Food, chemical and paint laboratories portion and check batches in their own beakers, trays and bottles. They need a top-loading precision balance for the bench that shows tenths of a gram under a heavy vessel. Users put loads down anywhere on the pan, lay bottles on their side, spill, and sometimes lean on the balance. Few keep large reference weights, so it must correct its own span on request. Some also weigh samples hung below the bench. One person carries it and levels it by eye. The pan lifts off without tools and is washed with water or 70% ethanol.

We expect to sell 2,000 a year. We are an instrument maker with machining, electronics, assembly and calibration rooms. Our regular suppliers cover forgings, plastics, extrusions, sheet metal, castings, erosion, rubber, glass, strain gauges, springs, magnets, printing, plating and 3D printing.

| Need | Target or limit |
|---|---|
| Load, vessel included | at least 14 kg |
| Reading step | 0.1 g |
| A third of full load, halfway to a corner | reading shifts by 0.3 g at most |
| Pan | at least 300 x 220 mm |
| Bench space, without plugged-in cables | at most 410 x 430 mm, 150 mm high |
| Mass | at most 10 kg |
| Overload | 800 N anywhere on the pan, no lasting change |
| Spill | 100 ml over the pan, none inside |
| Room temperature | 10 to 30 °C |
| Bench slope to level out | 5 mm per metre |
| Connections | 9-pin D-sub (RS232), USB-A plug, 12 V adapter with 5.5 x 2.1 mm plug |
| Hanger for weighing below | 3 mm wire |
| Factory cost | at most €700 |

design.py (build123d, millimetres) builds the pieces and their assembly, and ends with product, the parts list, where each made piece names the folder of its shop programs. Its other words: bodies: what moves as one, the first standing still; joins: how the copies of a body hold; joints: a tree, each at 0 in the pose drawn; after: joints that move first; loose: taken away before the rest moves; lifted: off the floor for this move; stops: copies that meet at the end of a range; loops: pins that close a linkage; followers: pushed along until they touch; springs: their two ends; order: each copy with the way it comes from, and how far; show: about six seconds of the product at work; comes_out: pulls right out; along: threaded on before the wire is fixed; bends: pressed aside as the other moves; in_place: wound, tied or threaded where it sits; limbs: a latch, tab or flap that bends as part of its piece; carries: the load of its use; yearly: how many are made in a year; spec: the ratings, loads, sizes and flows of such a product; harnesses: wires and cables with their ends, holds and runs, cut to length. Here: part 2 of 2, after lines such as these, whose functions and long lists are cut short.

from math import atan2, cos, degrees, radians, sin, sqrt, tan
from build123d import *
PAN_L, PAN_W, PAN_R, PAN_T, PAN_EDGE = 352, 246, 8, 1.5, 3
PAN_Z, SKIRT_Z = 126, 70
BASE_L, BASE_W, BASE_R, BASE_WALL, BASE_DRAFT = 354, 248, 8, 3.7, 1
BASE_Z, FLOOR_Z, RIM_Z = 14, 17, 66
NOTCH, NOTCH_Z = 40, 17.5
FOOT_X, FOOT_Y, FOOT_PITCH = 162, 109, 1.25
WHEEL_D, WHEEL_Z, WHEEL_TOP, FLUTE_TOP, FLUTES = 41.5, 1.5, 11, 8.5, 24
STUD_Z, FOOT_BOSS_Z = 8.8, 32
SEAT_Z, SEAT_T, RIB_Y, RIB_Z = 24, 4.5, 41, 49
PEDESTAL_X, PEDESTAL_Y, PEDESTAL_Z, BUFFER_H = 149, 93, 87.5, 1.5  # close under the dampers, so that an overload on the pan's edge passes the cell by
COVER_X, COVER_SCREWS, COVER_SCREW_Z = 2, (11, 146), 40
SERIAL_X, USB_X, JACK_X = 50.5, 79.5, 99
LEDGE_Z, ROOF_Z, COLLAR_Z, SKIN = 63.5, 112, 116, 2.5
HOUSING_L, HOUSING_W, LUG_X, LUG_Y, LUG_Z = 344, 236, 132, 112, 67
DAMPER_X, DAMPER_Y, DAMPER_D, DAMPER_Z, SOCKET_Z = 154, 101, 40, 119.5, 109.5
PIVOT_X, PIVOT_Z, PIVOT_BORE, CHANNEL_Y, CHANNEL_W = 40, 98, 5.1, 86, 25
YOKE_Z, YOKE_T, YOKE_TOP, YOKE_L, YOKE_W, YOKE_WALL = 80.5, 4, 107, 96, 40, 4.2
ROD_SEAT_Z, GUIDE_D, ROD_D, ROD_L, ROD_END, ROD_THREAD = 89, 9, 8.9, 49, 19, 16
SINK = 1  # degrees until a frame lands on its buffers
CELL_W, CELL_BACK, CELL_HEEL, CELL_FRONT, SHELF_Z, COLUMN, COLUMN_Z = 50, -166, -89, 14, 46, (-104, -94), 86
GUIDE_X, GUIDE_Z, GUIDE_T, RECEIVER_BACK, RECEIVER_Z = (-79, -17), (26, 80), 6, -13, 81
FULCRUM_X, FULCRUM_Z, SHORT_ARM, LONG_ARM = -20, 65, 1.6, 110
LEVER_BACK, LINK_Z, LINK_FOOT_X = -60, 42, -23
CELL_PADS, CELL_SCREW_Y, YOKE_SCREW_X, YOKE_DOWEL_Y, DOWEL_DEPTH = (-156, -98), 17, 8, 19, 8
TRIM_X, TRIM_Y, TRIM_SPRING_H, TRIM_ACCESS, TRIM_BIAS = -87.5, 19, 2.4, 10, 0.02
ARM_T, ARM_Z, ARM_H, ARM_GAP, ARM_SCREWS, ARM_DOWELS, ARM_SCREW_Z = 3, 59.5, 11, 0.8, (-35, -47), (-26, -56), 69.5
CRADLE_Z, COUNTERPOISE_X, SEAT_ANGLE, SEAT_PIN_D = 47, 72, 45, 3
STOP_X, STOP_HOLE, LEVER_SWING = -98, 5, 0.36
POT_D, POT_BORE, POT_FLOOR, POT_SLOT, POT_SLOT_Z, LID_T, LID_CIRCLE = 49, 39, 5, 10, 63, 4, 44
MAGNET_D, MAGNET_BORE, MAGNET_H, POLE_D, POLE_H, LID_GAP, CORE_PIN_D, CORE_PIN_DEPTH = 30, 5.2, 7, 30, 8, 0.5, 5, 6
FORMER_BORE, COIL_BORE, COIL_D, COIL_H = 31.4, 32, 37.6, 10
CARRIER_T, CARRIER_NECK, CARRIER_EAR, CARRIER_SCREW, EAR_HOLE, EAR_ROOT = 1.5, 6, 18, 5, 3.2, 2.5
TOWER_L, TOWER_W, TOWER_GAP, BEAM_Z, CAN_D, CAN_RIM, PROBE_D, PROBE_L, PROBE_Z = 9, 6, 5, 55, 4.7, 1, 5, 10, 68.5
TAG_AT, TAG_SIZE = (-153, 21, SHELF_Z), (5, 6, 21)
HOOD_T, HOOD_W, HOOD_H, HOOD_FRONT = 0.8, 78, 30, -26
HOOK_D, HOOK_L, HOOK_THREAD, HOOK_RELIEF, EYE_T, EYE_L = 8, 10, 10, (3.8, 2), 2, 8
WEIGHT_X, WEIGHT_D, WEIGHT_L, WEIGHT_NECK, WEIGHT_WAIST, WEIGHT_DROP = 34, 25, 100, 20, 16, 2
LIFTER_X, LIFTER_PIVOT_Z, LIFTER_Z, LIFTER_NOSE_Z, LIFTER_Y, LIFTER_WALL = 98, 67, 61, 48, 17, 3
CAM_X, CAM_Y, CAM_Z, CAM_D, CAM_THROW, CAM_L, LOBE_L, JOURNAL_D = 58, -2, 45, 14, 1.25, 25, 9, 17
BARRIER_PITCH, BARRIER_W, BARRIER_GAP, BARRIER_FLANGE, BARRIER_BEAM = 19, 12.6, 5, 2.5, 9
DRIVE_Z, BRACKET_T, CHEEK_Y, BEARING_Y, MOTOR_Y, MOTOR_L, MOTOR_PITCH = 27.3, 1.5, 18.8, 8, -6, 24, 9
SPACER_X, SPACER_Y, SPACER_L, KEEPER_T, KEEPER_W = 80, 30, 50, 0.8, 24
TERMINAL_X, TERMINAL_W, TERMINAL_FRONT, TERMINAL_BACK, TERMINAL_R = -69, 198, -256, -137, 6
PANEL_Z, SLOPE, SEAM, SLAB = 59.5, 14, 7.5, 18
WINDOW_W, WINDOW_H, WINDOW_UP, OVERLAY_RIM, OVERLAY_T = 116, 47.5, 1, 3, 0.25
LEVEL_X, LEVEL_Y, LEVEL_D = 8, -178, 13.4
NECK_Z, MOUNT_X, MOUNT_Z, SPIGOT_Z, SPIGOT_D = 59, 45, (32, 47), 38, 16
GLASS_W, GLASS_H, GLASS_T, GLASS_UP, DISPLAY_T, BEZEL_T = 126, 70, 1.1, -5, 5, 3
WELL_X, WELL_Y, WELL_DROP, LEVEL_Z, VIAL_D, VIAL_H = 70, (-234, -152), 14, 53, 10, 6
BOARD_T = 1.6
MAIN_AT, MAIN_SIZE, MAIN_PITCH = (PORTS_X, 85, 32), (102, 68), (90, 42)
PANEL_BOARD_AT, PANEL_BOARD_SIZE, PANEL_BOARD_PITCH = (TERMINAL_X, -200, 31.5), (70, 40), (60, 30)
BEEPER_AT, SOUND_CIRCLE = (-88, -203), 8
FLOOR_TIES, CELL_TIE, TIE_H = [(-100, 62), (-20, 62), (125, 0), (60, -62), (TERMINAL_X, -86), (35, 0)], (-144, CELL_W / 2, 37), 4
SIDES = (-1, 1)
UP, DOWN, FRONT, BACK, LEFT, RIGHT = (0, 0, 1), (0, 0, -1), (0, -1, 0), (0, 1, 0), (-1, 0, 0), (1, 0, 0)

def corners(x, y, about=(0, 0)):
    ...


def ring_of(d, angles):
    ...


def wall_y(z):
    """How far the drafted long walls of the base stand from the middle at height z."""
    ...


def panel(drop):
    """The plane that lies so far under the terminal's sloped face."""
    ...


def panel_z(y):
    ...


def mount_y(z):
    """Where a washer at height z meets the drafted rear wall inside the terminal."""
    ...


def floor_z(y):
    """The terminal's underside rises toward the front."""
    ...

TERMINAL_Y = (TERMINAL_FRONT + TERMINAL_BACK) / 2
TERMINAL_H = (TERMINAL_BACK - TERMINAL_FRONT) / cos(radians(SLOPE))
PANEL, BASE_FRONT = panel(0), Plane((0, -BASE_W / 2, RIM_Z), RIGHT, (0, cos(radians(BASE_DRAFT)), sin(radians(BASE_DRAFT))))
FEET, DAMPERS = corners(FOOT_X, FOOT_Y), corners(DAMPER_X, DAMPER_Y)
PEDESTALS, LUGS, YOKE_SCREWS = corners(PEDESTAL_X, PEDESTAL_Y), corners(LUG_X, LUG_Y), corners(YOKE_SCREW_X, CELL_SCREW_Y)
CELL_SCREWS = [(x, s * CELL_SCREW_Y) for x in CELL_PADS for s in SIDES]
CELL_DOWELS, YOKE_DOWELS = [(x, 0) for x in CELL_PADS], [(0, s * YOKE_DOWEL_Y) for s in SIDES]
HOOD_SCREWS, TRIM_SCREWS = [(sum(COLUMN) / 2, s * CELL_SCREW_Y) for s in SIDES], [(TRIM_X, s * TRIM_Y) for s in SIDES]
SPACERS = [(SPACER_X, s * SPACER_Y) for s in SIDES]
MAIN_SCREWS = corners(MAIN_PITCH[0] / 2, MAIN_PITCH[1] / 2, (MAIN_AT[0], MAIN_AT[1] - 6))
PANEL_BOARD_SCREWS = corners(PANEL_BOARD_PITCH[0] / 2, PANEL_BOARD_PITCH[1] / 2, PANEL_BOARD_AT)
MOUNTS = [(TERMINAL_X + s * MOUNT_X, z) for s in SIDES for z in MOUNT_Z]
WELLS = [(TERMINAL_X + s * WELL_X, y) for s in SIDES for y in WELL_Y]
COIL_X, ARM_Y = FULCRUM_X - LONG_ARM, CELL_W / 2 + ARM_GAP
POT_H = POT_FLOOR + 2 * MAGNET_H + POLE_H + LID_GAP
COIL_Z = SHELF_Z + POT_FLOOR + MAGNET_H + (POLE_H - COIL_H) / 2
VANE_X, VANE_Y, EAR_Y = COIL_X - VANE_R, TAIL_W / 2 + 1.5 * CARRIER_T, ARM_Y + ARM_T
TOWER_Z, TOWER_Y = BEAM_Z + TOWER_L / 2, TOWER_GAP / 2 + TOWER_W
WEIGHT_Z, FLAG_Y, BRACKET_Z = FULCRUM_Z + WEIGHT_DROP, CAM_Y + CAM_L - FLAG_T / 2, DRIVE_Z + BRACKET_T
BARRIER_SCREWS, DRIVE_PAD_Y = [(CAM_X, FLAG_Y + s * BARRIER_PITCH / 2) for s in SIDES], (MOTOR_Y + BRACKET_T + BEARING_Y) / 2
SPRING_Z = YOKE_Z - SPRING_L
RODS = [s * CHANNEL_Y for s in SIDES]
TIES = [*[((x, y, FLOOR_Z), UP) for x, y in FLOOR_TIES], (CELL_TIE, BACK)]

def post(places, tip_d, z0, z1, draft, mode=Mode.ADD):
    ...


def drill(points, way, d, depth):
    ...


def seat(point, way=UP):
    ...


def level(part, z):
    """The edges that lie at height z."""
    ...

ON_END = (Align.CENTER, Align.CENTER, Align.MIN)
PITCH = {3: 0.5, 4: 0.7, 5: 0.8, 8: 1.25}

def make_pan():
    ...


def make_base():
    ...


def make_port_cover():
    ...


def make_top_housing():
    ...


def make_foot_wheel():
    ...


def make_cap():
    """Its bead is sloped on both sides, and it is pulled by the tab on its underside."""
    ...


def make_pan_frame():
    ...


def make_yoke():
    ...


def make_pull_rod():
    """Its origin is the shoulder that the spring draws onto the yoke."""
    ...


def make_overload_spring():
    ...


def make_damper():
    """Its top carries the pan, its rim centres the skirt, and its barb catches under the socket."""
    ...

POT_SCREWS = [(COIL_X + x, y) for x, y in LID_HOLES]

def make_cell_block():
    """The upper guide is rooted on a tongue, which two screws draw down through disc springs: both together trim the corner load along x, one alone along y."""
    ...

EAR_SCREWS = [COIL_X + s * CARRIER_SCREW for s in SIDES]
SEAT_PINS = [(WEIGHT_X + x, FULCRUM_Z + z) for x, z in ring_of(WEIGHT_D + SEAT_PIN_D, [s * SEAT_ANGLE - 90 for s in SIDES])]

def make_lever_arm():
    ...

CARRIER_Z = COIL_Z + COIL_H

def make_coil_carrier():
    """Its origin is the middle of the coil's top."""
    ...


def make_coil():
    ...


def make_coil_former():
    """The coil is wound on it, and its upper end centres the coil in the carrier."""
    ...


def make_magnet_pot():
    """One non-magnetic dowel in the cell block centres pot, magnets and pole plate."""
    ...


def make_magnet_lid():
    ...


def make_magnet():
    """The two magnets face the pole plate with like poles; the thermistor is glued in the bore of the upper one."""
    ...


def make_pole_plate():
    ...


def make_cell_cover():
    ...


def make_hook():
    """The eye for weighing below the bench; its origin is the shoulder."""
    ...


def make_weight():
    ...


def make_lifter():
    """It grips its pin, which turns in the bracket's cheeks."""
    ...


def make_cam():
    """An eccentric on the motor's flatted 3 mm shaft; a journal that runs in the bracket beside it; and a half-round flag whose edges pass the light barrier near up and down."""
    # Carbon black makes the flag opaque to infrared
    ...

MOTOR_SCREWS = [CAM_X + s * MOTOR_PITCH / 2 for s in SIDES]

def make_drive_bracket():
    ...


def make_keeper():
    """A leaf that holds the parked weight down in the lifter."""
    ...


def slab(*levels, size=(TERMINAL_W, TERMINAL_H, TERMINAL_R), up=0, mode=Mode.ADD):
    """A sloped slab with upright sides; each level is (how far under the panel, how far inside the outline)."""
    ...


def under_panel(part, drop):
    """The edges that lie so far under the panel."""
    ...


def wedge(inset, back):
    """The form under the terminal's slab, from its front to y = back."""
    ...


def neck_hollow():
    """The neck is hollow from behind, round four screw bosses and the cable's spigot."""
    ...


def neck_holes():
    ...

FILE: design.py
def make_terminal_shell():
    with BuildPart() as shell:
        slab((SEAM, 0), (SLAB, 0.25))
        fillet(under_panel(shell, SLAB), 2)
        add(wedge(0, 20 - BASE_W / 2))
        split(bisect_by=BASE_FRONT, keep=Keep.BOTTOM)
        slab((SEAM, 1.4), (SEAM - 1.8, 1.45))
        slab((SEAM - 2, SKIN - 0.05), (SLAB - SKIN, SKIN + 0.2), mode=Mode.SUBTRACT)
        add(wedge(SKIN, TERMINAL_BACK - SKIN), mode=Mode.SUBTRACT)
        add(neck_hollow(), mode=Mode.SUBTRACT)
        with Locations(seat((TERMINAL_X, TERMINAL_BACK, SPIGOT_Z), BACK)):
            Cone(SPIGOT_D / 2 + 0.2, SPIGOT_D / 2 - 0.1, 20, align=ON_END)
        add(neck_holes(), mode=Mode.SUBTRACT)
        # Bosses for the board, and wells for the screws that hold the bezel
        for x, y in PANEL_BOARD_SCREWS:
            post([(x, y)], 6, floor_z(y) + 1, PANEL_BOARD_AT[2], 1)
        post(PANEL_BOARD_SCREWS, 2.3, PANEL_BOARD_AT[2], PANEL_BOARD_AT[2] - 8.6, 0.5, Mode.SUBTRACT)
        # Holes under the beeper
        drill([(BEEPER_AT[0] + x, BEEPER_AT[1] + y, BASE_Z) for x, y in [(0, 0), *ring_of(SOUND_CIRCLE, range(0, 360, 60))]], UP, 2.2, 10)
        for x, y in WELLS:
            top, floor = panel_z(y) - WELL_DROP, floor_z(y)
            post([(x, y)], 10.5, floor + 1, top, 1)
            post([(x, y)], 6.8, floor - 1, top - SKIN, 1, Mode.SUBTRACT)
            drill([(x, y, top)], DOWN, 3.3, SKIN)
    return shell.part


def make_bezel():
    flat = cos(radians(SLOPE))
    with BuildPart() as bezel:
        slab((SEAM, 0.5), (SEAM - 0.5, 0), (0, 0.2))
        fillet(under_panel(bezel, 0), 1.5)
        slab((SEAM + 1, SKIN - 0.1), (BEZEL_T, SKIN + 0.1), mode=Mode.SUBTRACT)
        slab((SEAM + 1, 1.2), (SEAM - 2, 1.3), mode=Mode.SUBTRACT)
        # Beds of overlay and display glass, and the opening for the display's body
        slab((-1, OVERLAY_RIM - 0.1), (OVERLAY_T / flat, OVERLAY_RIM), mode=Mode.SUBTRACT)
        slab((0, -0.8), ((OVERLAY_T + GLASS_T) / flat, -0.7), size=(GLASS_W, GLASS_H, 1), up=GLASS_UP, mode=Mode.SUBTRACT)
        slab((1, 2.4), (BEZEL_T + 1, 2.5), size=(GLASS_W, GLASS_H, 3.5), up=GLASS_UP, mode=Mode.SUBTRACT)
        for x, y in WELLS:
            foot = panel_z(y) - WELL_DROP
            post([(x, y)], 6, panel_z(y) - BEZEL_T + 1, foot, 1)
            post([(x, y)], 2.3, foot, foot + 11.2, 0.5, Mode.SUBTRACT)
        with BuildPart() as socket:
            post([(LEVEL_X, LEVEL_Y)], LEVEL_D + 3.6, panel_z(LEVEL_Y) + 2, LEVEL_Z, 1)
            split(bisect_by=panel(2), keep=Keep.BOTTOM)
        post([(LEVEL_X, LEVEL_Y)], LEVEL_D + 0.1, LEVEL_Z, LEVEL_Z + 14, 0.6, Mode.SUBTRACT)
    return bezel.part


def make_overlay():
    """Polyester film; the touch keys lie under it, below the window."""
    inset = OVERLAY_RIM + 0.3
    with BuildPart() as overlay:
        with BuildSketch():
            RectangleRounded(TERMINAL_W - 2 * inset, TERMINAL_H - 2 * inset, TERMINAL_R - inset)
            with Locations((0, WINDOW_UP)):
                RectangleRounded(WINDOW_W, WINDOW_H, 1, mode=Mode.SUBTRACT)
            with Locations((LEVEL_X - TERMINAL_X, (LEVEL_Y - TERMINAL_Y) / cos(radians(SLOPE)))):
                Circle(LEVEL_D / 2 + 0.4, mode=Mode.SUBTRACT)
        extrude(amount=OVERLAY_T)
    return overlay.part


def make_level_cup():
    """It holds the vial level and lies flush with the sloped panel."""
    centre = [(LEVEL_X, LEVEL_Y)]
    with BuildPart() as cup:
        post(centre, LEVEL_D, LEVEL_Z, LEVEL_Z + 14, 0.6)
        post(centre, LEVEL_D + 3.6, LEVEL_Z, LEVEL_Z - 1.5, 1)
        post(centre, VIAL_D + 0.1, LEVEL_Z + 14, LEVEL_Z, 0.6, Mode.SUBTRACT)
        split(bisect_by=PANEL, keep=Keep.BOTTOM)
    return cup.part


def board(middle, size, *holes):
    with BuildPart() as bare:
        with BuildSketch():
            Rectangle(*size)
            for places, d in holes:
                with Locations(*[(x - middle[0], y - middle[1]) for x, y in places]):
                    Circle(d / 2, mode=Mode.SUBTRACT)
        extrude(amount=BOARD_T)
    return bare.part


def make_main_board():
    serial_lugs = [(SERIAL_X + s * 12.5, MAIN_AT[1] + MAIN_SIZE[1] / 2 - 9.1) for s in SIDES]
    return board(MAIN_AT, MAIN_SIZE, (MAIN_SCREWS, 4.3), (serial_lugs, 3.2))


def make_display_board():
    return board(PANEL_BOARD_AT, PANEL_BOARD_SIZE, (PANEL_BOARD_SCREWS, 3.2))


# Bought parts
def make_disc(d, height):
    with BuildPart() as disc:
        Cylinder(d / 2, height, align=ON_END)
    return disc.part


def make_ring(d, bore, height):
    with BuildPart() as ring:
        Cylinder(d / 2, height, align=ON_END)
        drill([(0, 0, 0)], UP, bore, height)
    return ring.part


def make_screw(d, length, head_d, head_h, key=0, dome=0, point=0):
    """With a hexagon socket for key, or else a cross recess."""
    with BuildPart() as screw:
        with BuildSketch(Plane.XZ) as section:
            Polygon((0, -length), (0.3 if point else 0.39 * d, -length), (d / 2, (point or 0.12 * d) - length), (d / 2, 0), (head_d / 2, 0), (head_d / 2, head_h), (0, head_h), align=None)
            fillet(section.vertices().group_by(Axis.Y)[-1].sort_by(Axis.X)[-1], dome or d / 10)
        revolve(axis=Axis.Z)
        with BuildSketch(Plane.XY.offset(head_h)):
            if key:
                RegularPolygon(key / 2, 6, major_radius=False)
            else:
                Rectangle(d, d / 5)
                Rectangle(d / 5, d)
        extrude(amount=-0.55 * head_h, mode=Mode.SUBTRACT)
    return screw.part


def make_pin(d, length):
    with BuildPart() as pin:
        Cylinder(d / 2, length, align=ON_END)
        chamfer(pin.edges().filter_by(GeomType.CIRCLE), d / 10)
    return pin.part


def hexagon(flats, height):
    with BuildSketch() as section:
        RegularPolygon(flats / 2, 6, major_radius=False)
    extrude(section.sketch, height)


def make_foot_stud():
    with BuildPart() as stud:
        hexagon(13, 5.3)
        with Locations(seat((0, 0, 0), DOWN)):
            Cylinder(4, 25, align=ON_END)
        chamfer(level(stud, -25), 0.6)
    return stud.part


FOOT_STUD = seat((0, 0, STUD_Z), DOWN)


def make_lock_nut(d, flats, body, height):
    with BuildPart() as nut:
        hexagon(flats, body)
        Cylinder(0.47 * flats, height, align=ON_END)
        drill([(0, 0, 0)], UP, d, height)
    return nut.part


def make_spacer():
    with BuildPart() as spacer:
        hexagon(7, SPACER_L)
        with Locations(seat((0, 0, 0), DOWN)):
            Cylinder(2, 6, align=ON_END)
        drill([(0, 0, SPACER_L)], DOWN, 4, 10)
    return spacer.part


def make_rubber_foot(d, height):
    with BuildPart() as foot:
        with Locations(seat((0, 0, 0), DOWN)):
            Cone(d / 2, 0.42 * d, height, align=ON_END)
    return foot.part


def make_light_barrier():
    with BuildPart() as barrier:
        with BuildSketch():
            SlotOverall(BARRIER_PITCH + 6, 6, rotation=90)
        extrude(amount=BARRIER_FLANGE)
        Box(6, BARRIER_W, BARRIER_BEAM + 2, align=ON_END)
        with Locations((0, 0, BARRIER_FLANGE)):
            Box(6, BARRIER_GAP, BARRIER_BEAM, align=ON_END, mode=Mode.SUBTRACT)
        drill([(0, s * BARRIER_PITCH / 2, 0) for s in SIDES], UP, 3.2, BARRIER_FLANGE)
    return barrier.part


def make_gearmotor():
    with BuildPart() as motor:
        Box(12, 10, MOTOR_L, align=(Align.CENTER, Align.CENTER, Align.MAX))
        Cylinder(2, 0.7, align=ON_END)
        drill([(0, 0, -5)], UP, 3.05, 6)
        drill([(s * MOTOR_PITCH / 2, 0, 0) for s in SIDES], DOWN, 1.6, 2.5)
    return motor.part


def make_motor_shaft():
    with BuildPart() as shaft:
        with Locations((0, 0, -5)):
            Cylinder(1.5, 15, align=ON_END)
        with Locations((0, 1, 2)):
            Box(3, 1, 8, align=(Align.CENTER, Align.MIN, Align.MIN), mode=Mode.SUBTRACT)
    return shaft.part


def make_display():
    with BuildPart() as display:
        with BuildSketch():
            RectangleRounded(GLASS_W, GLASS_H, 1)
        extrude(amount=-GLASS_T)
        with Locations((0, 0, -GLASS_T)):
            Box(GLASS_W - 7, GLASS_H - 9, DISPLAY_T, align=(Align.CENTER, Align.CENTER, Align.MAX))
    return display.part


def make_can():
    """A TO-18 can; its origin is the face of the rim that lies against the tower."""
    with BuildPart() as can:
        Cylinder(CAN_D / 2, 5, align=ON_END)
        with Locations(seat((0, 0, 0), DOWN)):
            Cylinder(2.75, CAN_RIM, align=ON_END)
    return can.part


def make_solder_tag():
    with BuildPart() as tag:
        Box(*TAG_SIZE, align=ON_END)
    return tag.part


def make_tie_mount():
    with BuildPart() as mount:
        Box(13, 13, 1.2, align=ON_END)
        Box(7, 7, TIE_H, align=ON_END)
        with Locations((0, 0, 1.2)), PolarLocations(0, 2, angular_range=180):
            Box(7, 3.6, 1.6, align=ON_END, mode=Mode.SUBTRACT)
    return mount.part


if __name__ == "__main__":
    frame, damper, rod, spring, arm = make_pan_frame(), make_damper(), make_pull_rod(), make_overload_spring(), make_lever_arm()
    wheel, stud, magnet, spacer, mount = make_foot_wheel(), make_foot_stud(), make_magnet(), make_spacer(), make_tie_mount()
    pad, buffer, rod_nut, arm_nut = make_rubber_foot(20, WHEEL_Z), make_rubber_foot(12, BUFFER_H), make_lock_nut(8, 13, 6.8, 9.2), make_lock_nut(4, 7, 3.2, 5)
    pivot_pin, cross_pin, stop_pin, dowel, arm_dowel, seat_pin = make_pin(5, 32), make_pin(4, 24), make_pin(4, 14), make_pin(4, 12), make_pin(3, 12), make_pin(SEAT_PIN_D, 10)
    rod_washer, washer, trim_spring, can = make_ring(16, 8.4, 1.6), make_ring(9, 4.3, ARM_GAP), make_ring(9, 4.3, TRIM_SPRING_H), make_can()
    m5x16, m4x16, m4x25, m4x65 = make_screw(5, 16, 8.5, 5, 4), *[make_screw(4, length, 7, 4, 3) for length in (16, 25, 65)]
    m3x40, m3x5, m1_6x3 = make_screw(3, 40, 5.5, 3, 2.5), make_screw(3, 5, 5.5, 3, 2.5), make_screw(1.6, 3, 3, 1.6, 1.5)
    pan_m4x8, pan_m4x10, button_m3x8 = *[make_screw(4, length, 8, 3.1, dome=1.7) for length in (8, 10)], make_screw(3, 8, 5.7, 1.65, 2, dome=1.4)
    tapping_long, tapping_short = (make_screw(2.9, length, 5.5, 2.4, dome=1.1, point=2.3) for length in (13, 9.5))
    pot, motor = Pos(COIL_X, 0, SHELF_Z), Plane((CAM_X, MOTOR_Y, CAM_Z), LEFT, BACK).location
    assembly = Compound(children=[
        Location() * make_base(),  # Base-1
        Location() * make_pan(),  # Pan-1
        Location() * make_top_housing(),  # Top housing-1
        *[Pos(x, y, LUG_Z) * pan_m4x10 for x, y in LUGS],  # Housing screw
        Location() * make_port_cover(),  # Port cover-1
        *[seat((x, wall_y(COVER_SCREW_Z + 3), COVER_SCREW_Z), BACK) * button_m3x8 for x in COVER_SCREWS],  # Cover screw
        *[Pos(x, y) * wheel for x, y in FEET],  # Foot wheel
        *[Pos(x, y) * FOOT_STUD * stud for x, y in FEET],  # Foot stud
        *[Pos(x, y, WHEEL_Z) * pad for x, y in FEET],  # Foot pad
        *[seat((x, y, PEDESTAL_Z), DOWN) * buffer for x, y in PEDESTALS],  # Buffer
        Pos(0, 0, BASE_Z) * make_cap(),  # Cap-1
        Location() * make_cell_block(),  # Cell block-1
        *[seat((x, y, SEAT_Z - SEAT_T), DOWN) * m5x16 for x, y in CELL_SCREWS],  # Cell screw
        *[seat((x, y, SEAT_Z + DOWEL_DEPTH), DOWN) * dowel for x, y in CELL_DOWELS],  # Cell dowel
        *[Pos(x, y, GUIDE_Z[1]) * trim_spring for x, y in TRIM_SCREWS],  # Trim spring
        *[Pos(x, y, GUIDE_Z[1] + TRIM_SPRING_H) * m4x16 for x, y in TRIM_SCREWS],  # Trim screw
        *[Plane.XZ.offset(-y).location * arm for y in (-ARM_Y, EAR_Y)],  # Lever arm
        *[seat((x, s * (CELL_W / 2 - DOWEL_DEPTH), ARM_SCREW_Z), (0, s, 0)) * arm_dowel for s in SIDES for x in ARM_DOWELS],  # Arm dowel
        *[seat((x, s * CELL_W / 2, ARM_SCREW_Z), (0, s, 0)) * washer for s in SIDES for x in ARM_SCREWS],  # Arm washer
        *[seat((x, -EAR_Y, ARM_SCREW_Z), FRONT) * m4x65 for x in ARM_SCREWS],  # Arm screw
        *[seat((x, EAR_Y, ARM_SCREW_Z), BACK) * arm_nut for x in ARM_SCREWS],  # Arm nut
        *[seat((x, s * ARM_Y, z), (0, s, 0)) * seat_pin for s in SIDES for x, z in SEAT_PINS],  # Seat pin
        *[seat((STOP_X, s * (CELL_W / 2 - DOWEL_DEPTH), ARM_Z), (0, s, 0)) * stop_pin for s in SIDES],  # Stop pin
        pot * Pos(0, 0, -CORE_PIN_DEPTH) * make_pin(CORE_PIN_D, 28),  # Core pin-1
        pot * make_magnet_pot(),  # Magnet pot-1
        *[pot * Pos(0, 0, z) * magnet for z in (POT_FLOOR, POT_FLOOR + MAGNET_H + POLE_H)],  # Magnet
        pot * Pos(0, 0, POT_FLOOR + MAGNET_H) * make_pole_plate(),  # Pole plate-1
        pot * Pos(0, 0, POT_H) * make_magnet_lid(),  # Magnet lid-1
        *[Pos(x, y, SHELF_Z + POT_H + LID_T) * m3x40 for x, y in POT_SCREWS],  # Lid screw
        Pos(COIL_X, 0, PROBE_Z) * make_disc(PROBE_D, PROBE_L),  # Thermistor-1
        Pos(COIL_X, 0, COIL_Z) * make_coil(),  # Coil-1
        Pos(COIL_X, 0, COIL_Z) * make_coil_former(),  # Coil former-1
        Pos(COIL_X, 0, CARRIER_Z) * make_coil_carrier(),  # Coil carrier-1
        *[seat((x, s * (EAR_Y + CARRIER_T), ARM_Z), (0, s, 0)) * m3x5 for s in SIDES for x in EAR_SCREWS],  # Carrier screw
        Pos(TAG_AT) * make_solder_tag(),  # Solder tag-1
        seat((VANE_X, VANE_Y - TOWER_Y, BEAM_Z), BACK) * can,  # Null lamp-1
        seat((VANE_X, VANE_Y + TOWER_Y, BEAM_Z), FRONT) * can,  # Null sensor-1
        Pos(CAM_X, FLAG_Y, SEAT_Z) * make_light_barrier(),  # Light barrier-1
        *[Pos(x, y, SEAT_Z + BARRIER_FLANGE) * button_m3x8 for x, y in BARRIER_SCREWS],  # Barrier screw
        Pos(0, 0, COLUMN_Z) * make_cell_cover(),  # Cell cover-1
        *[Pos(x, y, COLUMN_Z + HOOD_T) * pan_m4x8 for x, y in HOOD_SCREWS],  # Cell cover screw
        Pos(0, 0, GUIDE_Z[0]) * make_hook(),  # Hook-1
        Location() * make_yoke(),  # Yoke-1
        *[Pos(x, y, YOKE_Z + YOKE_T) * m5x16 for x, y in YOKE_SCREWS],  # Yoke screw
        *[Pos(x, y, RECEIVER_Z - DOWEL_DEPTH) * dowel for x, y in YOKE_DOWELS],  # Yoke dowel
        *[Rot(0, 0, a) * frame for a in (180, 0)],  # Pan frame
        *[seat((x, y - 16, PIVOT_Z), BACK) * pivot_pin for x, y in corners(PIVOT_X, CHANNEL_Y)],  # Pivot pin
        *[Pos(0, y, ROD_SEAT_Z) * rod for y in RODS],  # Pull rod
        *[seat((0, y - 12, PIVOT_Z), BACK) * cross_pin for y in RODS],  # Cross pin
        *[Pos(0, y, SPRING_Z) * spring for y in RODS],  # Overload spring
        *[seat((0, y, SPRING_Z), DOWN) * rod_washer for y in RODS],  # Rod washer
        *[seat((0, y, SPRING_Z - 1.6), DOWN) * rod_nut for y in RODS],  # Rod nut
        *[Pos(x, y, DAMPER_Z) * damper for x, y in DAMPERS],  # Damper
        Location() * make_drive_bracket(),  # Drive bracket-1
        motor * make_gearmotor(),  # Gearmotor-1
        motor * make_motor_shaft(),  # Motor shaft-1
        *[seat((x, MOTOR_Y + BRACKET_T, CAM_Z), BACK) * m1_6x3 for x in MOTOR_SCREWS],  # Motor screw
        motor * Pos(0, 0, CAM_Y - MOTOR_Y) * make_cam(),  # Cam-1
        Location() * make_lifter(),  # Lifter-1
        seat((LIFTER_X, -22.5, LIFTER_PIVOT_Z), BACK) * make_pin(4, 45),  # Lifter pin-1
        seat((WEIGHT_X, 0, WEIGHT_Z), BACK) * make_weight(),  # Weight-1
        *[Pos(x, y, BRACKET_Z) * spacer for x, y in SPACERS],  # Spacer
        Pos(0, 0, BRACKET_Z + SPACER_L) * make_keeper(),  # Keeper-1
        *[Pos(x, y, BRACKET_Z + SPACER_L + KEEPER_T) * pan_m4x8 for x, y in SPACERS],  # Keeper screw
        Pos(MAIN_AT) * make_main_board(),  # Main board-1
        *[Pos(x, y, MAIN_AT[2] + BOARD_T) * pan_m4x8 for x, y in MAIN_SCREWS],  # Main board screw
        *[seat(point, way) * mount for point, way in TIES],  # Tie mount
        Location() * make_terminal_shell(),  # Terminal shell-1
        *[seat((x, mount_y(z), z), FRONT) * washer for x, z in MOUNTS],  # Terminal washer
        *[seat((x, mount_y(z) - ARM_GAP, z), FRONT) * m4x25 for x, z in MOUNTS],  # Terminal screw
        Pos(PANEL_BOARD_AT) * make_display_board(),  # Display board-1
        *[Pos(x, y, PANEL_BOARD_AT[2] + BOARD_T) * tapping_short for x, y in PANEL_BOARD_SCREWS],  # Display board screw
        Location() * make_bezel(),  # Bezel-1
        *[seat((x, y, panel_z(y) - WELL_DROP - SKIN), DOWN) * tapping_long for x, y in WELLS],  # Bezel screw
        PANEL.location * Pos(0, GLASS_UP, -OVERLAY_T) * make_display(),  # Display-1
        PANEL.location * Pos(0, 0, -OVERLAY_T) * make_overlay(),  # Overlay-1
        Location() * make_level_cup(),  # Level cup-1
        Pos(LEVEL_X, LEVEL_Y, LEVEL_Z) * make_disc(VIAL_D, VIAL_H),  # Vial-1
    ])


def copies(name, *numbers):
    return [f"{name}-{n}" for n in numbers]


def every(name, count):
    return copies(name, *range(1, count + 1))


def put(names, way=UP, travel=120):
    return {"put": [names] if isinstance(names, str) else names, "from": way, "travel": travel}


def made(name, material, finish, **more):
    return {name: {"folder": name.lower().replace(" ", "_"), "material": material, "finish": finish, **more}}


def bought(name, what, **more):
    return {name: {"bought": what, **more}}


def thread(male, d, start, end, pitch=None):
    return {"male": male, "d": d, "pitch": pitch or PITCH[d], "from": start, "to": end}


def lead(copy, at, out, row, pitch=1.2, by="lead"):
    return {"on": copy, "by": by, "at": list(at), "out": list(out), "row": row, "pitch": pitch}


def tag_face(way):
    return lead("Solder tag-1", (TAG_AT[0], TAG_AT[1] + way[1] * TAG_SIZE[1] / 2, LEADS_Z), way, UP, 2, "solder")


def tie(n, along):
    point, way = TIES[n - 1]
    return {"tie": f"Tie mount-{n}", "at": list(Vector(point) + Vector(way) * (TIE_H + 1.6)), "along": along}


def wires(plug, size, *rows):
    """Each row is net, the pin at the other end, colour and amps, from pin 1 of the plug onward."""
    return [[net, f"{plug}.{n}", pin, f"{size} {colour}", amps] for n, (net, pin, colour, amps) in enumerate(rows, 1)]


WHITE, DARK, BLACK = "#e6e7e6 plastic", "#37393c plastic", "black plastic"
MOTOR = "gearmotor N20 6 V 0.6 W, 298 : 1"
FOOT_NAMES = ["front left foot", "rear left foot", "front right foot", "rear right foot"]
ROD_NAMES, FRAME_NAMES = ["front rod", "rear rod"], ["right frame", "left frame"]
ROD_LIFT = round(PIVOT_X * tan(radians(SINK)), 2)
LIFTER_SWING, LEADS_Z = 3.8, CARRIER_Z - 2
FOOT_OUT = -14 * 360
FOOT_IN = [(round((z - WHEEL_TOP) / FOOT_PITCH * 360), copy) for z, copy in [(BASE_Z + 0.2, "Terminal shell-1")] + 3 * [(NOTCH_Z, "Base-1")]]

product = {
    "name": "Precision balance 16200 g x 0.1 g",
    "yearly": 2000,
    "pieces": {
        **made("Pan", "stainless steel 304", "stainless steel"),
        **made("Base", "aluminium A380", "#dfe0e1 paint"),
        **made("Top housing", "PBT-GF30", WHITE),
        **made("Port cover", "ABS", DARK),
        **made("Foot wheel", "PA6", DARK),
        **made("Cap", "rubber EPDM", "black rubber"),
        **made("Damper", "rubber EPDM", "black rubber"),
        **made("Pan frame", "aluminium A380", "aluminium"),
        **made("Yoke", "aluminium A380", "aluminium"),
        **made("Pull rod", "free-cutting steel 11SMnPb30", "zinc steel", threads=[thread(True, 8, [0, 0, -ROD_L], [0, 0, ROD_THREAD - ROD_L])]),
        **made("Overload spring", "spring steel", "steel"),
        **made("Cell block", "aluminium 7075-T6", "aluminium"),
        **made("Lever arm", "aluminium 5052-H32", "aluminium"),
        **made("Coil carrier", "aluminium 5052-H32", "aluminium"),
        **made("Coil", "copper winding", "copper"),
        **made("Coil former", "aluminium 6061-T6", "aluminium"),
        **made("Magnet pot", "mild steel S235", "nickel"),
        **made("Magnet lid", "mild steel S235", "nickel"),
        **made("Pole plate", "mild steel S235", "nickel"),
        **made("Magnet", "magnet SmCo", "steel"),
        **made("Cell cover", "galvanised steel DX51D", "zinc steel"),
        **made("Hook", "stainless steel 303", "stainless steel", threads=[thread(True, 5, [0, 0, HOOK_THREAD], [0, 0, HOOK_RELIEF[1]])]),
        **made("Weight", "stainless steel 316", "stainless steel"),
        **made("Lifter", "PA6-GF30", BLACK),
        **made("Cam", "acetal (POM)", BLACK),
        **made("Drive bracket", "galvanised steel DX51D", "zinc steel"),
        **made("Keeper", "stainless spring steel 301", "stainless steel", flexible=True),
        **made("Terminal shell", "PBT-GF30", WHITE),
        **made("Bezel", "PBT-GF30", WHITE),
        **made("Overlay", "PET", "#ebebe9 plastic"),
        **made("Level cup", "ABS", BLACK),
        **made("Main board", "FR4", "green"),
        **made("Display board", "FR4", "green"),
        **bought("Display", "LCD touch display, 3.3 V I2C, with white LED backlight 3 V 60 mA", finish="#eef0ff plastic", material="glass", grams=70),
        **bought("Vial", "circular spirit level 10 x 6", finish="#20261c plastic", material="glass", grams=1),
        **bought("Null lamp", "infrared LED 12 mA in a TO-18 metal can, with leads", finish="nickel", material="steel DC01", grams=0.3),
        **bought("Null sensor", "two opposed photodiodes in a TO-18 metal can, with leads", finish="nickel", material="steel DC01", grams=0.3),
        **bought("Seat pin", "hardened and ground dowel pin ISO 8734 3 x 10", finish="stainless steel", material="stainless steel 420", grams=0.55),
        **bought("Trim spring", "two conical spring washers DIN 6796 for M4, back to back", finish="blackened steel", material="spring steel", grams=0.8),
        **bought("Core pin", "ISO2338 5x28", finish="stainless steel", material="stainless steel 316"),  # non-magnetic
        **bought("Light barrier", "slotted light barrier with LED and phototransistor, 5 mm gap, with leads", finish=BLACK, material="PC", grams=2),
        **bought("Solder tag", "two-way solder tag on an insulating post", finish="white plastic", material="PBT-GF30", grams=0.8),
        **bought("Carrier screw", "ISO4762 M3x5", finish="stainless steel", material="stainless steel 316"),  # non-magnetic, beside the magnet
        **bought("Thermistor", "NTC thermistor probe 10k in a brass sleeve 5 x 10, with leads", finish="brass", material="brass", grams=0.6),
        **bought("Gearmotor", MOTOR, finish="steel", grams=10, threads=[thread(False, 1.6, [s * MOTOR_PITCH / 2, 0, 0], [s * MOTOR_PITCH / 2, 0, -2.5], 0.35) for s in SIDES]),
        **bought("Motor shaft", MOTOR, finish="steel", grams=1),
        **bought("Spacer", "hexagon spacer M4 x 50, male-female", finish="nickel", material="brass", grams=17,
                 threads=[thread(True, 4, [0, 0, 0], [0, 0, -6]), thread(False, 4, [0, 0, SPACER_L], [0, 0, SPACER_L - 10])]),
        **bought("Tie mount", "self-adhesive cable tie mount 13 x 13", finish="white plastic", material="PA6", grams=0.4),
        **{name: {"bought": size} for name, size in {
            "Foot stud": "ISO4017 M8x25", "Foot pad": "FOOT 20x1.5", "Buffer": "FOOT 12x1.5",
            "Pivot pin": "ISO2338 5x32", "Cross pin": "ISO2338 4x24", "Stop pin": "ISO2338 4x14", "Lifter pin": "ISO2338 4x45",
            "Cell dowel": "ISO2338 4x12", "Yoke dowel": "ISO2338 4x12", "Arm dowel": "ISO2338 3x12",
            "Rod washer": "ISO7089 M8", "Rod nut": "ISO7040 M8", "Arm washer": "ISO7089 M4", "Arm nut": "ISO10511 M4",
            "Terminal washer": "ISO7089 M4", "Trim screw": "ISO4762 M4x16",
            "Cell screw": "ISO4762 M5x16", "Yoke screw": "ISO4762 M5x16", "Arm screw": "ISO4762 M4x65", "Terminal screw": "ISO4762 M4x25",
            "Lid screw": "ISO4762 M3x40", "Motor screw": "ISO4762 M1.6x3",
            "Housing screw": "ISO7045 M4x10", "Cell cover screw": "ISO7045 M4x8", "Keeper screw": "ISO7045 M4x8", "Main board screw": "ISO7045 M4x8",
            "Cover screw": "ISO7380 M3x8", "Barrier screw": "ISO7380 M3x8", "Bezel screw": "TAPPING 2.9x13", "Display board screw": "TAPPING 2.9x9.5"}.items()},
    },
    "bodies": {
        "frame": ["Base-1"],
        "pan": ["Pan-1"],
        "left frame": ["Pan frame-1", *copies("Damper", 1, 2)],
        "right frame": ["Pan frame-2", *copies("Damper", 3, 4)],
        **{name: [f"{piece}-{n}" for piece in ("Pull rod", "Cross pin", "Rod washer", "Rod nut")] for n, name in enumerate(ROD_NAMES, 1)},
        "cam": ["Cam-1", "Motor shaft-1"],
        "lifter": ["Lifter-1", "Lifter pin-1"],
        "weight": ["Weight-1"],
        **{name: [f"Foot {piece}-{n}" for piece in ("wheel", "stud", "pad")] for n, name in enumerate(FOOT_NAMES, 1)},
    },
    "joins": [
        *[[f"Foot wheel-{n}", f"Foot stud-{n}", "overmould"] for n in range(1, 5)],
        *[[f"Foot pad-{n}", f"Foot wheel-{n}", "glue"] for n in range(1, 5)],
        *[[copy, "Base-1", "glue"] for copy in every("Buffer", 4) + every("Tie mount", 6)],
        *[[f"Damper-{n}", f"Pan frame-{(n + 1) // 2}", "snap"] for n in range(1, 5)],
        *[[pin, "Yoke-1", "press"] for pin in every("Pivot pin", 4)],
        *[[f"Cross pin-{n}", f"Pull rod-{n}", "press"] for n in (1, 2)],
        *[[pin, "Cell block-1", "press"] for pin in [*every("Stop pin", 2), *every("Cell dowel", 2), *every("Yoke dowel", 2), "Core pin-1"]],
        *[[f"{pin}-{n}", f"Lever arm-{(n + 1) // 2}", "press"] for pin in ("Seat pin", "Arm dowel") for n in range(1, 5)],
        *[[copy, "Cell block-1", "glue"] for copy in ("Tie mount-7", "Solder tag-1", "Null lamp-1", "Null sensor-1")],
        ["Cap-1", "Base-1", "snap"], ["Lifter pin-1", "Lifter-1", "press"], ["Cam-1", "Motor shaft-1", "press"],
        ["Magnet-1", "Magnet pot-1", "glue"], ["Pole plate-1", "Magnet-1", "glue"], ["Magnet-2", "Pole plate-1", "glue"],
        ["Coil-1", "Coil former-1", "glue"], ["Coil-1", "Coil carrier-1", "glue"], ["Thermistor-1", "Magnet-2", "glue"],
        ["Display-1", "Bezel-1", "glue"], ["Overlay-1", "Bezel-1", "glue"], ["Level cup-1", "Bezel-1", "glue"], ["Vial-1", "Level cup-1", "glue"],
    ],
    "joints": [
        # The pan lies on the four dampers, and sinks with them under overload
        {"name": "pan", "type": "slide", "on": "frame", "moves": "pan", "at": [0, 0, PAN_Z], "axis": UP, "range": [0, 60], "loose": True},
        {"name": "overload", "type": "hinge", "on": "frame", "moves": "right frame", "at": [PIVOT_X, 0, PIVOT_Z], "axis": BACK, "range": [0, SINK]},
        {"name": "overload left", "type": "hinge", "on": "frame", "moves": "left frame", "at": [-PIVOT_X, 0, PIVOT_Z], "axis": FRONT, "range": [0, SINK]},
        *[{"name": name, "type": "slide", "on": "frame", "moves": name, "at": [0, y, ROD_SEAT_Z], "axis": UP, "range": [0, ROD_LIFT]} for name, y in zip(ROD_NAMES, RODS)],
        # The keeper presses the cam's journal into its bearing, where friction outweighs the eccentric's throw
        {"name": "adjust", "type": "hinge", "on": "frame", "moves": "cam", "at": [CAM_X, MOTOR_Y, CAM_Z], "axis": BACK},
        # The cam lets the lifter sink 3.5 degrees; the rest of its range is margin
        {"name": "lifter", "type": "hinge", "on": "frame", "moves": "lifter", "at": [LIFTER_X, 0, LIFTER_PIVOT_Z], "axis": BACK, "range": [-LIFTER_SWING, 0]},
        # The weight has no slide: it lies in the vees of the lifter, or free on the seat pins of the lever arms
        {"name": "weight", "type": "slide", "on": "frame", "moves": "weight", "at": [WEIGHT_X, 0, WEIGHT_Z], "axis": UP, "range": [-WEIGHT_DROP, 0]},
        # A foot is lifted only to take it out; in levelling it stays on the bench and its corner rises or sinks
        *[{"name": name, "type": "screw", "on": "frame", "moves": name, "at": [x, y, NOTCH_Z], "axis": UP, "pitch": FOOT_PITCH, "range": [FOOT_OUT, turn], "comes_out": True, "lifted": True}
          for name, (x, y), (turn, _) in zip(FOOT_NAMES, FEET, FOOT_IN)],
    ],
    # The lever is stiff and turns on its notch hinge; the coil drives it, and link and guides flex with it
    "limbs": [{"name": "lever", "of": "Cell block-1", "box": [[LEVER_BACK, -CELL_W, FULCRUM_Z], [FULCRUM_X + 1.5 * SHORT_ARM, CELL_W, GUIDE_Z[1] - GUIDE_T]],
               "at": [FULCRUM_X, 0, FULCRUM_Z], "axis": BACK, "range": [-LEVER_SWING, LEVER_SWING],
               "with": [*every("Lever arm", 2), *every("Arm dowel", 4), *every("Arm washer", 4), *every("Arm screw", 2), *every("Arm nut", 2), *every("Seat pin", 4),
                        "Coil carrier-1", "Coil-1", "Coil former-1", *every("Carrier screw", 4)]}],
    "loops": [{"type": "slot", "between": [frame, rod], "at": [0, y, PIVOT_Z], "axis": BACK, "along": RIGHT} for frame in FRAME_NAMES for rod, y in zip(ROD_NAMES, RODS)],
    "stops": [
        {"joint": "overload", "at": SINK, "between": ["Pan frame-2", "Buffer-3"]},
        *[{"joint": "overload", "at": 0, "between": [rod, "Yoke-1"]} for rod in every("Pull rod", 2)],
        *[{"joint": name, "at": turn, "between": [f"Foot wheel-{n}", copy]} for n, (name, (turn, copy)) in enumerate(zip(FOOT_NAMES, FOOT_IN), 1)],
        {"joint": "weight", "at": -WEIGHT_DROP, "between": ["Weight-1", "Seat pin-1"]},
        *[{"joint": "lever", "at": s * LEVER_SWING, "between": ["Lever arm-1", "Stop pin-1"]} for s in SIDES],
    ],
    "followers": [{"joint": "lifter", "between": ["Lifter-1", "Cam-1"], "toward": -1}, {"joint": "weight", "between": ["Weight-1", "Lifter-1"], "toward": -1}],
    "bends": [["Keeper-1", "Weight-1"]],

    "springs": [{"copy": f"Overload spring-{n}", "from": [name, [0, y, SPRING_Z]], "to": ["frame", [0, y, YOKE_Z]]} for n, (name, y) in enumerate(zip(ROD_NAMES, RODS), 1)],
    "carries": [{"on": ["Pan-1"], "newtons": 159}],
    "order": [
        put("Base-1"), put(every("Buffer", 4) + every("Tie mount", 6)), put("Light barrier-1"), put(every("Barrier screw", 2)),
        # Each wheel is moulded over its stud
        *[step for n in range(1, 5) for step in (
            {"group": f"foot {n}", "steps": [put(f"Foot stud-{n}"), put(f"Foot wheel-{n}"), put(f"Foot pad-{n}", DOWN, 10)]},
            put(f"@foot {n}", DOWN, 30))],
        {"group": "cell", "steps": [
            put("Cell block-1"), put(["Hook-1", *every("Cell dowel", 2)], DOWN, 20), put(["Core pin-1", *every("Yoke dowel", 2)], UP, 30),
            put(["Null sensor-1", "Tie mount-7"], BACK, 30), put("Null lamp-1", FRONT, 30), put("Solder tag-1"), put(every("Trim spring", 2)), put(every("Trim screw", 2)),
            *[step for n, way in ((1, FRONT), (2, BACK)) for step in (
                put([f"Stop pin-{n}", *copies("Arm washer", 2 * n - 1, 2 * n)], way, 30),
                {"group": f"arm {n}", "steps": [put(f"Lever arm-{n}"), *[put(copies(pin, 2 * n - 1, 2 * n), way, 15) for pin in ("Seat pin", "Arm dowel")]]}, put(f"@arm {n}", way, 30))],
            put(every("Arm screw", 2), FRONT, 70), put(every("Arm nut", 2), BACK, 30),
            put("Magnet pot-1"), put("Magnet-1"), put("Pole plate-1"), put("Magnet-2"),
            {"group": "coil", "steps": [put("Coil former-1"), {"put": ["Coil-1"], "in_place": "wound"}, put("Coil carrier-1", UP, 30)]}, put("@coil"),
            put(copies("Carrier screw", 1, 2), FRONT, 20), put(copies("Carrier screw", 3, 4), BACK, 20), put("Magnet lid-1"), put(every("Lid screw", 4)), put("Thermistor-1")]},
        put("@cell"), put(every("Cell screw", 4), DOWN, 30), put("Cap-1", DOWN, 15),
        {"put": ["Main board-1"], "path": [[0, 0, 1], [0, -7, 0], [0, 0, 90]]}, put(every("Main board screw", 4)),
        {"group": "drive", "steps": [
            put("Drive bracket-1"), put(["Gearmotor-1", "Motor shaft-1"], FRONT, 30), put(every("Motor screw", 2), BACK, 20), put("Cam-1", BACK, 30),
            put("Lifter-1"), put("Lifter pin-1", BACK, 60)]},
        {"put": ["@drive"], "path": [[0, 0, 0.5], [25, 0, 0], [0, 0, 100]]}, put(every("Spacer", 2)), put("Weight-1"), put("Keeper-1"), put(every("Keeper screw", 2)),
        put("Port cover-1", BACK, 70), put(every("Cover screw", 2), BACK, 20),
        put("Terminal shell-1", FRONT, 30), put(every("Terminal washer", 4), FRONT, 10), put(every("Terminal screw", 4), FRONT, 30),
        put("Display board-1"), put(every("Display board screw", 4)),
        {"group": "bezel", "steps": [put("Bezel-1"), put("Display-1", UP, 30), put("Overlay-1", UP, 30), put("Level cup-1", DOWN, 30)]},
        put("@bezel"), put(every("Bezel screw", 4), DOWN, 60),
        put("Cell cover-1"), put(every("Cell cover screw", 2)),
        {"group": "carrier", "steps": [
            put("Yoke-1"),
            *[step for n in (1, 2) for step in ({"group": f"rod {n}", "steps": [put(f"Pull rod-{n}"), put(f"Cross pin-{n}", BACK, 25)]}, put(f"@rod {n}"))],
            {"put": ["Pan frame-1"], "path": [[-12, 0, 0], [0, 0, 40]]}, {"put": ["Pan frame-2"], "path": [[12, 0, 0], [0, 0, 40]]},
            put(copies("Pivot pin", 1, 3), FRONT, 35), put(copies("Pivot pin", 2, 4), BACK, 35),
            put(every("Overload spring", 2), DOWN, 50), put(every("Rod washer", 2), DOWN, 30), put(every("Rod nut", 2), DOWN, 30)]},
        put("@carrier"), put(every("Yoke screw", 4)),
        put("Top housing-1"), put(every("Housing screw", 4)), put(every("Damper", 4), UP, 20), put("Pan-1", UP, 70),
        put("Vial-1", UP, 30),  # bedded in cement while the pan stands level
    ],
    "harnesses": [
        # Two slack hair leads cross to the moving coil
        {"name": "Coil leads", "after": "@cell",
         "ends": {"coil": lead("Coil-1", (COIL_X - COIL_D / 2, 0, LEADS_Z), LEFT, BACK), "tag": tag_face(FRONT)},
         "runs": [["coil", 28, [-157, 7, LEADS_Z], "tag"]],
         "wires": wires("coil", "AWG38 PTFE", ("COIL", "tag.1", "red", 0.1), ("SENSE", "tag.2", "blue", 0.1))},
        {"name": "Cell", "after": "Main board screw-1",
         "ends": {"main": {"board": "Main board-1", "ref": "J4"},
                  "coil": tag_face(BACK),
                  "lamp": lead("Null lamp-1", (VANE_X, VANE_Y - TOWER_Y - CAN_RIM, BEAM_Z), FRONT, RIGHT),
                  "sensor": lead("Null sensor-1", (VANE_X, VANE_Y + TOWER_Y + CAN_RIM, BEAM_Z), BACK, RIGHT),
                  "probe": lead("Thermistor-1", (COIL_X, 0, PROBE_Z + PROBE_L), UP, BACK)},
         "holds": {"t7": tie(7, RIGHT), "t1": tie(1, RIGHT), "t2": tie(2, RIGHT)},
         "runs": [["coil", 40, [-156, 32, 52], "t7"], ["sensor", 44, [-161, 28, 50], "t7"], ["lamp", 90, [-166, -14, 50], [-169, 0, 41], [-167, 29, 38], "t7"],
                  ["probe", 95, [-148, 14, 81], [-160, 31, 66], [-158, 33, 45], "t7"],
                  {"via": ["t7", 80, [-124, RIB_Y, RIB_Z + 4], "t1", 82, "t2", 75, [12, 72, 50], "main"], "cover": "sleeve"}],
         "wires": wires("main", "AWG30", ("COIL", "coil.1", "red", 0.1), ("SENSE", "coil.2", "blue", 0.1), ("NTC", "probe.1", "white", 0.001), ("GND", "probe.2", "black", 0.001),
                        ("LAMP1", "lamp.1", "orange", 0.012), ("GND", "lamp.2", "black", 0.012), ("PHOTO", "sensor.1", "yellow", 0.001), ("MID", "sensor.2", "green", 0.001))},
        {"name": "Drive", "after": "Spacer-1",
         "ends": {"main": {"board": "Main board-1", "ref": "J5"},
                  "motor": lead("Gearmotor-1", (CAM_X, MOTOR_Y - MOTOR_L, CAM_Z), FRONT, RIGHT, 7, "solder"),
                  "barrier": lead("Light barrier-1", (CAM_X, FLAG_Y + BARRIER_W / 2, SEAT_Z + 8), BACK, RIGHT)},
         "holds": {"t6": tie(6, BACK), "fork": {"at": [CAM_X + 4, RIB_Y, RIB_Z + 5], "along": BACK}},
         "runs": [["motor", 65, [48, -36, 34], "t6", 75, [42, 30, 28], [56, 37, 42], "fork", 28, "main"], ["barrier", 30, "fork"]],
         "wires": wires("main", "AWG28", ("+5V", "motor.1", "red", 0.15), ("MOTOR", "motor.2", "blue", 0.15), ("LAMP2", "barrier.1", "orange", 0.012),
                        ("GND", "barrier.2", "black", 0.012), ("CAM", "barrier.3", "yellow", 0.001), ("GND", "barrier.4", "black", 0.001))},
        {"name": "Terminal", "after": "Display board screw-1",
         "ends": {"main": {"board": "Main board-1", "ref": "J6"}, "panel": {"board": "Display board-1", "ref": "J1"}},
         "holds": {"t3": tie(3, FRONT), "t4": tie(4, LEFT), "t5": tie(5, FRONT)},
         "runs": [{"via": ["main", 105, [125, RIB_Y, RIB_Z + 6], "t3", 130, [112, -RIB_Y, RIB_Z + 5], "t4", 150, [-50, -62, 23], "t5", 120, [TERMINAL_X, -120, SPIGOT_Z], [TERMINAL_X, -145, SPIGOT_Z], "panel"], "cover": "grey sleeve"}],
         "wires": wires("main", "AWG26", ("+5V", "panel.1", "red", 0.1), ("GND", "panel.2", "black", 0.1), ("TO_PANEL", "panel.3", "yellow", 0.001), ("FROM_PANEL", "panel.4", "green", 0.001))},
        {"name": "Display", "after": "Display board screw-1",
         "ends": {"panel": {"board": "Display board-1", "ref": "J2"},
                  "display": lead("Display-1", PANEL.from_local_coords((-45, GLASS_UP, -OVERLAY_T - GLASS_T - DISPLAY_T)), -PANEL.z_dir, list(PANEL.y_dir))},
         "runs": [["panel", 100, "display"]],
         "wires": wires("panel", "AWG30", *[(net, f"display.{n}", colour, 0.06) for n, (net, colour) in enumerate(
             {"+3V3": "red", "GND": "black", "SCL": "yellow", "SDA": "green", "TOUCH": "blue", "LAMP_A": "orange", "LAMP_K": "white"}.items(), 1)])},
    ],
    "show": [
        {"light": True, "seconds": 1},
        {"move": {"front right foot": 540}, "seconds": 1}, {"move": {"front right foot": 0}, "seconds": 0.5},
        {"move": {"adjust": 180}, "seconds": 1}, {"move": {"adjust": 360}, "seconds": 1},
        {"move": {"pan": 60}, "seconds": 1}, {"move": {"pan": 0}, "seconds": 1},
    ],
    "spec": {
        "size": [BASE_L, BASE_W / 2 - TERMINAL_FRONT, PAN_Z],  # over the housing; the foot wheels stand out by 6
        "volts": 12, "watts": 4,
        "wetted": ["Pan-1"], "meets": ["water", "ethanol"], "range_c": [10, 30], "grams": 7700,
        "work": [{"drive": "adjust", "by": "motor", "out": "weight", "travel": WEIGHT_DROP, "newtons": 9, "rated": 200}],
        "acts": [
            {"act": "level by a foot", "joint": "front right foot", "from": 0, "to": -360, "grip": "Foot wheel-3", "at": [FOOT_X + 0.35 * WHEEL_D, -FOOT_Y - 0.35 * WHEEL_D, FLUTE_TOP - 2], "hold": "Base-1",
             "by": [["Foot stud-3", "Base-1"], "rubber pad on the bench"], "curve": [[0, 0], [-5, 110], [-20, 90], [-360, 90]], "source": "worked"},
            {"act": "key press", "mate": "fingertip", "grip": "Overlay-1", "at": list(PANEL.from_local_coords((0, -WINDOW_H / 2 - 7, 0))), "hold": "Base-1",
             "by": ["touch key without travel"], "curve": [[0, 0], [0.1, 1.5]], "source": "worked"},
            {"act": "lift a vessel on and off the pan", "mate": "beaker 1000", "grip": "Pan-1", "at": [0, PAN_W / 4, PAN_Z], "hold": "Base-1",
             "by": ["its weight, filled"], "curve": [[0, 0], [0.2, 12], [50, 12]], "source": "worked"},
            {"act": "lift the pan off for cleaning", "joint": "pan", "from": 0, "to": 60, "grip": "Pan-1", "at": [PAN_L / 2 - PAN_T / 2, 0, SKIRT_Z], "hold": "Base-1",
             "by": ["its weight"], "curve": [[0, 0], [0.5, 18], [60, 18]], "source": "worked"},
        ],
    },
}
